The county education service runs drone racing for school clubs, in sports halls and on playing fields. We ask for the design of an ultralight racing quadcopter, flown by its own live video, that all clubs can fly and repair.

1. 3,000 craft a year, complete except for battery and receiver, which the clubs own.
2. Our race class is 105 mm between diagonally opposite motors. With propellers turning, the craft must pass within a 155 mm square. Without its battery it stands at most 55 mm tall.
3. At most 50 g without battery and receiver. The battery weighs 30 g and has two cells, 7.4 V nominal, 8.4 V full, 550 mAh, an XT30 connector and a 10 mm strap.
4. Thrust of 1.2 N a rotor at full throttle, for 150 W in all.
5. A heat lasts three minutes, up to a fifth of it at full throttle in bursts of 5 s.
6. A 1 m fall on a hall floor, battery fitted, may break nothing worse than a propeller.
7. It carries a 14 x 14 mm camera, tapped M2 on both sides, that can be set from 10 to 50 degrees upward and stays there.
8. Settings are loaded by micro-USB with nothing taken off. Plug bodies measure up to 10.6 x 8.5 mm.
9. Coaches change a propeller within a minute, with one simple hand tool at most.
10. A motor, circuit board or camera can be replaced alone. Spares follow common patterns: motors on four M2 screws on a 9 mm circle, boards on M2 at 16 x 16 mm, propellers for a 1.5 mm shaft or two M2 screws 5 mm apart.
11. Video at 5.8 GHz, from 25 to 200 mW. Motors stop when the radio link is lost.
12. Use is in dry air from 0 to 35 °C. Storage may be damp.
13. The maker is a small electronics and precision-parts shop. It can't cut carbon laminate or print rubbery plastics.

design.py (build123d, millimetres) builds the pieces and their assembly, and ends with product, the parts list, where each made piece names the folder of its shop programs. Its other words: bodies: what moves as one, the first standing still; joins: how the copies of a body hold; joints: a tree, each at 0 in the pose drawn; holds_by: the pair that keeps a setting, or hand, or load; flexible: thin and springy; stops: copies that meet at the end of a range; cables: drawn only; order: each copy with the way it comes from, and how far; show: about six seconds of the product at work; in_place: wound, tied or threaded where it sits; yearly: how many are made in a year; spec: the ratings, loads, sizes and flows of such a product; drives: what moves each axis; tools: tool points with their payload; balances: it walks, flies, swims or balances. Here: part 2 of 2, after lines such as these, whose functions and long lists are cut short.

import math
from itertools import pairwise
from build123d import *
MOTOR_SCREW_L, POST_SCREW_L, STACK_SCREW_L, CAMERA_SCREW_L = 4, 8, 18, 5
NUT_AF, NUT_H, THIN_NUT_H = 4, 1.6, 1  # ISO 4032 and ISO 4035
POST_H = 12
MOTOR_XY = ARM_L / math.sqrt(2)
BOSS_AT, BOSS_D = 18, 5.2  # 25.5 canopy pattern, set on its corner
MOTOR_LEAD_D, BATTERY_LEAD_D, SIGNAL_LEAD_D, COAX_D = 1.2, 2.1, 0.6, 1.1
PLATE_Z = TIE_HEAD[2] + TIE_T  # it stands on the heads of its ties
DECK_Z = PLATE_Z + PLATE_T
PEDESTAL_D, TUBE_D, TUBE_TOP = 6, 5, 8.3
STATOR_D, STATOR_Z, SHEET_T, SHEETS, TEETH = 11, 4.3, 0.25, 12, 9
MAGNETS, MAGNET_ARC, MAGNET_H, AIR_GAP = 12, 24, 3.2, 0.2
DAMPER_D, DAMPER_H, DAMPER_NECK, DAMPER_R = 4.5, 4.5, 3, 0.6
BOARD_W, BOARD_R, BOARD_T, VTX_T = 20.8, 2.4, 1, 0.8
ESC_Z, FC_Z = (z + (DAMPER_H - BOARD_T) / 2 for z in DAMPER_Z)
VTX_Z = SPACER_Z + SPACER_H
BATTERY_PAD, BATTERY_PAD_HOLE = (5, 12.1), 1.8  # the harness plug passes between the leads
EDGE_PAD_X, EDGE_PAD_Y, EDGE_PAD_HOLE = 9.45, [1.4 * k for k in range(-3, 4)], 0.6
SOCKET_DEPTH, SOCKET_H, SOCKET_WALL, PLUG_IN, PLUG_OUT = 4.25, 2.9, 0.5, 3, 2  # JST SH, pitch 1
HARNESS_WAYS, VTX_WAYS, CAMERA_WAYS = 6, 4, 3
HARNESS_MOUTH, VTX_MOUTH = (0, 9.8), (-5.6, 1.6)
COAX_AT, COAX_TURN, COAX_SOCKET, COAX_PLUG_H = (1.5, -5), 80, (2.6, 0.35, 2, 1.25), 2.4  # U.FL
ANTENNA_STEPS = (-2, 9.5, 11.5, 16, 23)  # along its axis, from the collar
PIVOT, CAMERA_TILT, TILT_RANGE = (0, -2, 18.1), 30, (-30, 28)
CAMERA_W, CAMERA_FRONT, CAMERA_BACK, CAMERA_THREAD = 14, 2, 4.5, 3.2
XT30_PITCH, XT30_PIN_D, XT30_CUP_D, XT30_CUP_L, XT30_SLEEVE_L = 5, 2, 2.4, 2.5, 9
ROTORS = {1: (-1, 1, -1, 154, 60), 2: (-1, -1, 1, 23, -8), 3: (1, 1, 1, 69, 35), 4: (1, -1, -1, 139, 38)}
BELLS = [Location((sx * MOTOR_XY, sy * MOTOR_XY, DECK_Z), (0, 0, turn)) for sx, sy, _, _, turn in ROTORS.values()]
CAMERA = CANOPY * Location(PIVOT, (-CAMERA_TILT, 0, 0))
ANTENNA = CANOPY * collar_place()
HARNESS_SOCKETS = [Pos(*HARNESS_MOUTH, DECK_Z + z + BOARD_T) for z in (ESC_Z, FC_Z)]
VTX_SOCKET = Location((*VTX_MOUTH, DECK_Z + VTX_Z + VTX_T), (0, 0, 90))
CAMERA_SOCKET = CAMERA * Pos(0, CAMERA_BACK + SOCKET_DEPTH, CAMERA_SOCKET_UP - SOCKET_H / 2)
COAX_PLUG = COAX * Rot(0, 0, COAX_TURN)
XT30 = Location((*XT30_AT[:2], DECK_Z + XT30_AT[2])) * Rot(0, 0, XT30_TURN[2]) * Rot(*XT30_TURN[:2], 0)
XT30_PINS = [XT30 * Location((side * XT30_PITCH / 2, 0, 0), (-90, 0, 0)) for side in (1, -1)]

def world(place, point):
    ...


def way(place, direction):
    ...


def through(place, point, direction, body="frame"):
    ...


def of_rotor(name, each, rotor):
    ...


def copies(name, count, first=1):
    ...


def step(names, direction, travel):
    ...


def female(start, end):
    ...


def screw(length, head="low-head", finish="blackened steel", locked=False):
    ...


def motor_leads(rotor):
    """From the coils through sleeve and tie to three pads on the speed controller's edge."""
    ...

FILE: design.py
def battery_lead(side, pin, finish):
    return {"d": BATTERY_LEAD_D, "finish": finish, "through": [
        through(ON_DECK, (side * BATTERY_PAD[0], BATTERY_PAD[1] + 0.4, ESC_Z + BOARD_T + BATTERY_LEAD_D / 2), (0, 1, 0)),
        through(ON_DECK, (side * BATTERY_PAD[0], HARNESS_MOUTH[1] + PLUG_IN + PLUG_OUT, 4.8), (0, 1, 0)),
        through(ON_DECK, (side * 3.5, BOSS_AT + 3, 4.8), (-0.25 * side, 1, 0)),
        through(ON_DECK, (0.3 + side * 1.6, 32, 5.2 + side * 0.5), (0, 1, 0.03)),
        through(pin, (0, 0, -XT30_SLEEVE_L), (0, 0, 1)), through(pin, (0, 0, -XT30_CUP_L), (0, 0, 1))]}


def signal_lead(colour, points):
    return {"d": SIGNAL_LEAD_D, "finish": f"{colour} rubber", "through": points}


def plug_way(place, ways, k, direction=1, body="frame"):
    return through(place, (k - (ways - 1) / 2, PLUG_OUT, SOCKET_H / 2), (0, direction, 0), body)


def camera_lead(k):
    """Out of the open back, forward under the camera and down past the transmitter: some 40 long, of which the level camera takes 30."""
    pad, wide = (EDGE_PAD_X, EDGE_PAD_Y[k - CAMERA_WAYS]), 0.8 * (CAMERA_WAYS - 1 - k)
    return [plug_way(CAMERA_SOCKET, CAMERA_WAYS, k, body="camera"), through(ON_DECK, (0.9 * k, 12.6 + wide / 2, 22), (0.2, 0, -1)),
            through(ON_DECK, (4.6 - wide, 8.5, 19 - wide / 4), (0.2, -1, 0)), through(ON_DECK, (4.8 - wide, 0, 19.2), (0, -1, 0)),
            through(ON_DECK, (7, -2.2 - wide, 18.8), (1, 0, -0.2)), through(ON_DECK, (EDGE_PAD_X + wide, -0.5, 17), (0, 1, -0.8)),
            through(ON_DECK, (*pad, VTX_Z - 1), (0, 0, -1)), through(ON_DECK, (*pad, FC_TOP), (0, 0, -1))]


def coax_lead():
    """Nearly 60 long, with one turn above the transmitter, so that its plug is pressed on while the canopy lies aside. It passes beside the rear screw."""
    way_points = [((-5.6, -0.5, 16.4), (0, 1, 0.2)), ((-1.8, 3.8, 16.9), (1, 0, 0)), ((2.2, -0.5, 17), (0, -1, 0)), ((-1.8, -4.8, 17.6), (-1, 0, 0.1)),
                  ((-5.8, -0.5, 18.4), (0, 1, 0.1)), ((-5.8, 9, 20), (0, 1, 0.3)), ((-5.4, 15.4, 23), (0.5, 1, 0.4)), ((-2.2, 18.4, 24.1), (1, 0.6, 0.1))]
    return [through(COAX_PLUG, (0, 3.5, COAX_PLUG_H - 0.7), (0, 1, 0)), *[through(ON_DECK, *point) for point in way_points],
            through(ANTENNA, (0, 0, ANTENNA_STEPS[0]), (0, 0, 1))]


def motor_steps(r):
    """Bell, wound stator and then the whole motor are built aside. The bell top lies on a sleeve RIM_Z - SHAFT_Z deep, whose floor stops the shaft
    and so sets the end play. The glued bell is balanced with putty"""
    sheets = of_rotor("Stator sheet", SHEETS, r)
    outer, inner, washers = (of_rotor(name, 2, r) for name in ("Bearing outer ring", "Bearing inner ring", "Shaft washer"))
    return [{"group": f"bell {r}", "steps": [{"put": [f"Bell top-{r}"]}, step(f"Shaft-{r}", UP, 14), step(f"Rotor ring-{r}", DOWN, 16),
                                             step(of_rotor("Magnet", MAGNETS, r), DOWN, 12), step(washers[1], DOWN, 12)]},
            {"group": f"stator {r}", "steps": [{"put": sheets[:1]}, *[step(name, UP, 2) for name in sheets[1:]], {"put": [f"Stator coat-{r}"], "in_place": "poured"},
                                               *[{"put": of_rotor("Coil", TEETH, r)[phase::3], "in_place": "wound"} for phase in range(3)]]},
            {"group": f"motor {r}", "steps": [{"put": [f"Motor base-{r}"]}, step([outer[0], inner[0]], DOWN, 5), step([outer[1], inner[1]], UP, 5),
                                              step(f"@stator {r}", UP, 6), step(f"@bell {r}", UP, 12), step(washers[0], DOWN, 4),
                                              step(f"Shaft clip-{r}", way(BELLS[r - 1], (-1, 0, 0)), 10)]}]


ON_DECK, UP, DOWN = Pos(0, 0, DECK_Z), [0, 0, 1], [0, 0, -1]
FC_TOP = FC_Z + BOARD_T
ROTOR_PROPS = {1: "Propeller CW-1", 2: "Propeller CCW-1", 3: "Propeller CCW-2", 4: "Propeller CW-2"}
CAMERA_UNIT = ["Camera-1", "Camera lens-1", "Camera glass-1", "Camera socket-1"]
CAMERA_NAME, BEARING_NAME = "nano FPV camera 14 x 14, 2.1 mm lens, 5 V 0.6 W", "ball bearing 681X-ZZ, 1.5 x 4 x 2"
ANTENNA_NAME, XT30_NAME = "sleeve dipole antenna 5.8 GHz", "XT30U-M battery plug, 15 A, 30 A peak"
NOMINAL_VOLTS, FULL_VOLTS = 7.4, 8.4
CAMERA_AMPS, TRANSMITTER_AMPS, RECEIVER_AMPS = 0.12, 0.42, 0.1  # the transmitter at 200 mW: amplifier 0.3, synthesiser and processor 0.12
THRUST = 1.2  # newtons a rotor at full throttle
MOTOR_KT, RATED_AMPS, PEAK_AMPS, LOADED_RPM = 0.00112, 4, 6, 45000  # N m per ampere at 8500 rpm/V

product = {
    "name": "FPV racing quadcopter, 105 mm",
    "yearly": 3000,
    "pieces": {
        "Frame plate": {"folder": "frame_plate", "material": "FR4", "finish": "#232427 plastic"},  # glass and epoxy laminate, as the shop cuts no carbon
        "Canopy": {"folder": "canopy", "material": "PA12", "finish": "#ff8c1e plastic"},  # dyed nylon, tough in every direction, as the shop prints no TPU
        "Propeller CW": {"folder": "propeller_cw", "material": "PA6-GF30", "finish": "#7b7b82 plastic"},  # glass-filled, so that the hub keeps its grip when damp; polycarbonate won't fill this blade here
        "Propeller CCW": {"folder": "propeller_ccw", "material": "PA6-GF30", "finish": "#7b7b82 plastic"},
        "Motor base": {"folder": "motor_base", "material": "aluminium 7075-T6", "finish": "aluminium"},
        "Stator sheet": {"folder": "stator_sheet", "material": "electrical steel M270-35A", "finish": "steel"},
        "Bell top": {"folder": "bell_top", "material": "aluminium 7075-T6", "finish": "black anodised"},
        "Rotor ring": {"folder": "rotor_ring", "material": "mild steel S235", "finish": "black paint"},
        "Shaft": {"folder": "shaft", "material": "stainless steel 420", "finish": "stainless steel"},
        "Damper": {"folder": "damper", "material": "silicone", "finish": "#b4b6bf plastic"},
        "Speed controller board": {"folder": "speed_controller", "material": "FR4", "finish": "black plastic"},
        "Flight controller board": {"folder": "flight_controller", "material": "FR4", "finish": "black plastic"},
        "Video transmitter board": {"folder": "video_transmitter", "material": "FR4", "finish": "black plastic"},
        "Stator coat": {"bought": "insulating epoxy resin powder, class F, fused on 0.1 thick", "material": "epoxy resin", "finish": "#3f8f5a plastic", "grams": 0.04},
        "Coil": {"bought": "enamelled copper wire 0.2, wound on a motor tooth", "material": "copper", "finish": "copper", "grams": 0.045},  # 13 turns for 8500 rpm/V, joined in delta; the links are not drawn
        "Magnet": {"bought": "neodymium arc magnet N52H, 13.2 x 11.4 x 3.2, 24 degrees", "material": "neodymium", "finish": "nickel", "grams": 0.06},
        "Bearing outer ring": {"bought": BEARING_NAME, "material": "steel", "finish": "steel", "grams": 0.08},
        "Bearing inner ring": {"bought": BEARING_NAME, "material": "steel", "finish": "steel", "grams": 0.04},
        "Shaft washer": {"bought": "shim washer 1.5 x 2.3 x 0.3", "material": "brass", "finish": "brass", "grams": 0.006},
        "Shaft clip": {"bought": "E-clip DIN 6799, size 1.2", "material": "spring steel", "finish": "blackened steel", "grams": 0.01, "flexible": True},
        "Motor screw": screw(MOTOR_SCREW_L, locked=True), "Stack screw": screw(STACK_SCREW_L, locked=True),
        "Post screw": screw(POST_SCREW_L), "Canopy screw": screw(POST_SCREW_L),
        "Camera screw": screw(CAMERA_SCREW_L, "wafer-head", "zinc steel", locked=True),
        "Camera washer": {"bought": "nylon washer 2.1 x 3.8 x 1", "material": "nylon", "finish": "black plastic", "grams": 0.01},
        "Deck nut": {"bought": "ISO4035 M2", "finish": "blackened steel"},
        "Stack nut": {"bought": "nylon hexagon nut M2", "material": "nylon", "finish": "black plastic", "grams": 0.02, "threads": [female((0, 0, 0), (0, 0, NUT_H))]},
        "Stack spacer": {"bought": "nylon spacer sleeve 2.2 x 4 x 2", "material": "nylon", "finish": "#b4b6bf plastic", "grams": 0.02},
        "Post": {"bought": "nylon hexagon standoff M2 x 12, tapped through", "material": "nylon", "finish": "black plastic", "grams": 0.15,
                 "threads": [female((0, 0, 0), (0, 0, POST_H))]},
        "Lead sleeve": {"bought": "heat-shrink tube 4, polyolefin", "material": "polyolefin", "finish": "#2b2b2e rubber", "grams": 0.03, "flexible": True},
        "Pin sleeve": {"bought": "heat-shrink tube 3, polyolefin", "material": "polyolefin", "finish": "#2b2b2e rubber", "grams": 0.02, "flexible": True},
        "Cable tie": {"bought": "cable tie 1.8 x 60, nylon", "material": "nylon", "finish": "black plastic", "grams": 0.06, "flexible": True},
        "Harness socket": {"bought": "JST SH socket SM06B-SRSS-TB", "material": "nylon", "finish": "#e8dfc8 plastic", "grams": 0.1},
        "Harness plug": {"bought": "JST SH plug SHR-06V-S", "material": "nylon", "finish": "white plastic", "grams": 0.06},
        "Transmitter socket": {"bought": "JST SH socket SM04B-SRSS-TB", "material": "nylon", "finish": "#e8dfc8 plastic", "grams": 0.08},
        "Transmitter plug": {"bought": "JST SH plug SHR-04V-S", "material": "nylon", "finish": "white plastic", "grams": 0.04},
        "Camera plug": {"bought": "JST SH plug SHR-03V-S", "material": "nylon", "finish": "white plastic", "grams": 0.03},
        "Coax socket": {"bought": "U.FL coaxial socket", "material": "brass", "finish": "gold", "grams": 0.02},
        "Coax plug": {"bought": "U.FL coaxial plug", "material": "brass", "finish": "gold", "grams": 0.05},
        "Camera": {"bought": CAMERA_NAME, "material": "ABS", "finish": "#1d1a17 plastic", "grams": 1.7,
                   "threads": [female((side * CAMERA_W / 2, 0, 0), (side * (CAMERA_W / 2 - CAMERA_THREAD), 0, 0)) for side in (-1, 1)]},
        "Camera lens": {"bought": CAMERA_NAME, "material": "aluminium", "finish": "#1c1f27 plastic", "grams": 1.3},
        "Camera glass": {"bought": CAMERA_NAME, "material": "glass", "finish": "#0d0f18 plastic", "grams": 0.02},
        "Camera socket": {"bought": CAMERA_NAME, "material": "nylon", "finish": "#e8dfc8 plastic", "grams": 0.06},
        "Antenna": {"bought": ANTENNA_NAME, "material": "copper", "finish": "copper", "grams": 0.8},
        "Antenna sleeve": {"bought": ANTENNA_NAME, "material": "polyolefin", "finish": "#3a3b40 rubber", "grams": 0.1, "flexible": True},
        "Antenna wire": {"bought": ANTENNA_NAME, "material": "copper", "finish": "#d8dbe4 plastic", "grams": 0.01},
        "Battery plug": {"bought": XT30_NAME, "material": "nylon", "finish": "#f9c22e plastic", "grams": 0.4},
        "Battery pin": {"bought": XT30_NAME, "material": "brass", "finish": "gold", "grams": 0.3},
    },
    "bodies": {
        "frame": ["Frame plate-1"],
        **{f"rotor {r}": [f"Bell top-{r}", f"Rotor ring-{r}", f"Shaft-{r}", f"Shaft clip-{r}", ROTOR_PROPS[r], *of_rotor("Magnet", MAGNETS, r),
                          *of_rotor("Bearing inner ring", 2, r), *of_rotor("Shaft washer", 2, r)] for r in ROTORS},
        "camera": [*CAMERA_UNIT, "Camera plug-1", *copies("Camera screw", 2), *copies("Camera washer", 2)],
    },
    "joins": [
        *[[name, f"Motor base-{r}", "glue"] for r in ROTORS for name in of_rotor("Stator sheet", SHEETS, r)],
        *[[*pair, "glue"] for r in ROTORS for pair in pairwise(of_rotor("Stator sheet", SHEETS, r))],
        *[[f"Stator coat-{r}", of_rotor("Stator sheet", SHEETS, r)[end], "glue"] for r in ROTORS for end in (0, -1)],
        *[[name, f"Stator coat-{r}", "tie"] for r in ROTORS for name in of_rotor("Coil", TEETH, r)],
        *[[name, f"Motor base-{r}", "press"] for r in ROTORS for name in of_rotor("Bearing outer ring", 2, r)],  # a light press; shoulder, clip and bell shut them in
        *[[name, f"Rotor ring-{r}", "glue"] for r in ROTORS for name in of_rotor("Magnet", MAGNETS, r)],
        *[[name, f"Bell top-{r}", "press"] for r in ROTORS for name in (f"Shaft-{r}", f"Rotor ring-{r}")],
        *[[f"Rotor ring-{r}", f"Bell top-{r}", "glue"] for r in ROTORS],
        *[[f"Shaft clip-{r}", f"Shaft-{r}", "snap"] for r in ROTORS],
        *[[ROTOR_PROPS[r], f"Shaft-{r}", "press"] for r in ROTORS],  # push-on propellers, pulled off by hand to change them
        *[[f"Cable tie-{r}", "Frame plate-1", "tie"] for r in ROTORS],
        ["Harness socket-1", "Speed controller board-1", "solder"], ["Harness socket-2", "Flight controller board-1", "solder"],
        ["Transmitter socket-1", "Video transmitter board-1", "solder"], ["Coax socket-1", "Video transmitter board-1", "solder"],
        *[[f"{name} plug-{k}", f"{name} socket-{k}", "press"] for name, k in (("Harness", 1), ("Harness", 2), ("Transmitter", 1), ("Camera", 1))],
        ["Coax plug-1", "Coax socket-1", "press"],  # its sprung skirt snaps into a groove
        ["Camera socket-1", "Camera-1", "solder"],
        ["Camera lens-1", "Camera-1", "glue"], ["Camera glass-1", "Camera lens-1", "glue"],  # the lens is screwed in to focus and then locked
        ["Antenna sleeve-1", "Canopy-1", "press"],
        *[[f"Pin sleeve-{k}", f"Battery pin-{k}", "crimp"] for k in (1, 2)],  # shrunk on by heat
    ],
    "joints": [
        *[{"name": f"rotor {r}", "type": "hinge", "on": "frame", "moves": f"rotor {r}", "at": [sx * MOTOR_XY, sy * MOTOR_XY, DECK_Z + TUBE_TOP / 2], "axis": [0, 0, hand]}
          for r, (sx, sy, hand, _, _) in ROTORS.items()],
        {"name": "camera tilt", "type": "hinge", "on": "frame", "moves": "camera", "at": world(CAMERA, (0, 0, 0)), "axis": [-1, 0, 0], "range": list(TILT_RANGE),
         "holds_by": ["Camera washer-1", "Canopy-1"]},
    ],
    "stops": [{"joint": "camera tilt", "at": end, "between": [name, "Canopy-1"]} for end, name in zip(TILT_RANGE, ("Camera-1", "Camera lens-1"))],
    "drives": [{"joint": f"rotor {r}", "by": [of_rotor("Coil", TEETH, r)[0], of_rotor("Magnet", MAGNETS, r)[0]], "rated": RATED_AMPS * MOTOR_KT,
                "peak": PEAK_AMPS * MOTOR_KT, "speed": LOADED_RPM * 6} for r in ROTORS],
    "tools": [{"on": "Frame plate-1", "at": [0, 0, PLATE_Z], "payload_kg": 0.03}],  # no tool, but the battery that is strapped under the deck
    "balances": True,
    # Rails. Battery, 7.4 V (8.4 full), 24 A peak: XT30 plug and two 18 AWG leads to the speed controller; as is usual on such craft, there is neither switch nor fuse.
    #   Unplugging cuts all, and the flight controller measures the voltage and warns of a flat pack in the video.
    #   The six-way harness takes the battery rail on to the flight controller (0.5 A), with ground and the four throttle signals.
    #   5 V, 1 A: the flight controller's converter, for camera (0.12 A), transmitter (0.42 A at 200 mW, 0.12 A disarmed) and the 4.5 V rail: 0.8 A in all.
    #   4.5 V, 0.25 A: from that or from USB, through a diode each, for the flight controller (0.15 A) and the receiver (0.1 A). 3.3 V: a regulator on each board.
    # Motors 1 to 4, 6 A peak: each has its own processor, gate drivers and bridge on the speed controller, and three 28 AWG leads; these also carry the voltage that tells
    #   the rotor's angle. Disarming or loss of signal stops them.
    #   A motor's peak is 3.5 A rms in each transistor (P 12 A, N 10 A steady) and a channel's 13 A is 7.5, whose heat the board bears in bursts; the planes carry the four motors' 24 A
    # Camera: three wires to the flight controller's overlay chip. Transmitter: four wires from it, and a coaxial cable to the antenna. The gyro is on the board.
    # The buyer's receiver takes four holes side by side on the flight controller's edge, is taped inside the hood, and leads its aerials out through the stubs.
    "cables": [
        *[lead for r in ROTORS for lead in motor_leads(r)],
        battery_lead(1, XT30_PINS[0], "#e23a34 rubber"), battery_lead(-1, XT30_PINS[1], "black rubber"),
        *[signal_lead(colour, [plug_way(HARNESS_SOCKETS[0], HARNESS_WAYS, k),
                               through(ON_DECK, (k - (HARNESS_WAYS - 1) / 2, HARNESS_MOUTH[1] + PLUG_OUT + DAMPER_H / 2, FC_Z + (BOARD_T + SOCKET_H - DAMPER_H + BOARD_T) / 2), (0, 0, 1)),
                               plug_way(HARNESS_SOCKETS[1], HARNESS_WAYS, k, -1)])
          for k, colour in enumerate(("white", "white", "white", "white", "black", "red"))],
        *[signal_lead(colour, [plug_way(VTX_SOCKET, VTX_WAYS, k), through(ON_DECK, (-EDGE_PAD_X, EDGE_PAD_Y[k - VTX_WAYS], VTX_Z - 0.5), (0, 0, -1)),
                               through(ON_DECK, (-EDGE_PAD_X, EDGE_PAD_Y[k - VTX_WAYS], FC_TOP), (0, 0, -1))])
          for k, colour in enumerate(("white", "yellow", "black", "red"))],
        *[signal_lead(colour, camera_lead(k)) for k, colour in enumerate(("yellow", "black", "red"))],
        {"d": COAX_D, "finish": "black rubber", "through": coax_lead()},
    ],
    "order": [
        *[group for r in ROTORS for group in motor_steps(r)],
        {"group": "speed controller", "steps": [{"put": ["Speed controller board-1"]}, step("Harness socket-1", UP, 5), step(copies("Damper", 4), UP, 5)]},  # buttoned in
        {"group": "flight controller", "steps": [{"put": ["Flight controller board-1"]}, step("Harness socket-2", UP, 5), step(copies("Damper", 4, 5), UP, 5)]},
        {"group": "transmitter", "steps": [{"put": ["Video transmitter board-1"]}, step(["Transmitter socket-1", "Coax socket-1"], UP, 5)]},
        {"group": "canopy", "steps": [{"put": ["Canopy-1"]}, {"put": CAMERA_UNIT, "path": [[0, 2, -1.5], [0, 0, -32]]},
                                      *[step(f"{name}-{k}", [side, 0, 0], 15) for name in ("Camera washer", "Camera screw") for k, side in ((1, -1), (2, 1))],
                                      step(["Antenna-1", "Antenna sleeve-1", "Antenna wire-1"], way(ANTENNA, (0, 0, 1)), 12)]},  # its cable goes through the collar first
        {"group": "battery plug", "steps": [{"put": ["Battery plug-1", *copies("Battery pin", 2)]}, step(copies("Pin sleeve", 2), way(XT30, (0, -1, 0)), 10)]},
        {"put": ["Frame plate-1"]},
        step(copies("Stack screw", 4), DOWN, 20), step(copies("Deck nut", 4), UP, 18),
        *[step(f"@motor {r}", UP, 10) for r in ROTORS], step(copies("Motor screw", 16), DOWN, 8),
        step("@speed controller", UP, 20), {"put": copies("Lead sleeve", 4), "in_place": "threaded"},
        {"put": copies("Cable tie", 4), "in_place": "tied"}, step("@battery plug", [0, 1, 0], 20),
        step("Harness plug-1", [0, 1, 0], 8), step("@flight controller", UP, 15),  # with the leads of camera and transmitter soldered in
        step("Harness plug-2", [0, 1, 0], 8),
        step(copies("Stack spacer", 4), UP, 10), step("@transmitter", UP, 10), step(copies("Stack nut", 4), UP, 8),
        step("Transmitter plug-1", [-1, 0, 0], 8), step(copies("Post", 3), UP, 20), step(copies("Post screw", 3), DOWN, 10),
        step("Coax plug-1", UP, 5),  # the canopy lies beside the stack meanwhile
        step("@canopy", UP, 15), step(copies("Canopy screw", 3), UP, 35),
        {"put": ["Camera plug-1"], "path": [way(CAMERA, (0, PLUG_IN + 0.2, 0)), [0, 8.5, 0], [0, 0, 20]]},  # through the open back
        step(list(ROTOR_PROPS.values()), UP, 8),  # a pin through the plate backs each shaft, so that the push passes no bearing
    ],
    "show": [
        {"move": {"camera tilt": TILT_RANGE[0]}, "seconds": 0.7}, {"move": {"camera tilt": TILT_RANGE[1]}, "seconds": 0.9}, {"move": {"camera tilt": 0}, "seconds": 0.4},
        {"move": {f"rotor {r}": 360 for r in ROTORS}, "seconds": 1.2},
        {"move": {f"rotor {r}": 3600 for r in ROTORS}, "seconds": 3, "steady": True},
    ],
    "spec": {"grams": 45.3, "volts": NOMINAL_VOLTS, "watts": 150,
             "loads": [*[{"on": name, "newtons": THRUST, "way": UP} for name in ROTOR_PROPS.values()],
                       *[{"joint": f"rotor {r}", "newton_metres": PEAK_AMPS * MOTOR_KT} for r in ROTORS]]},
}
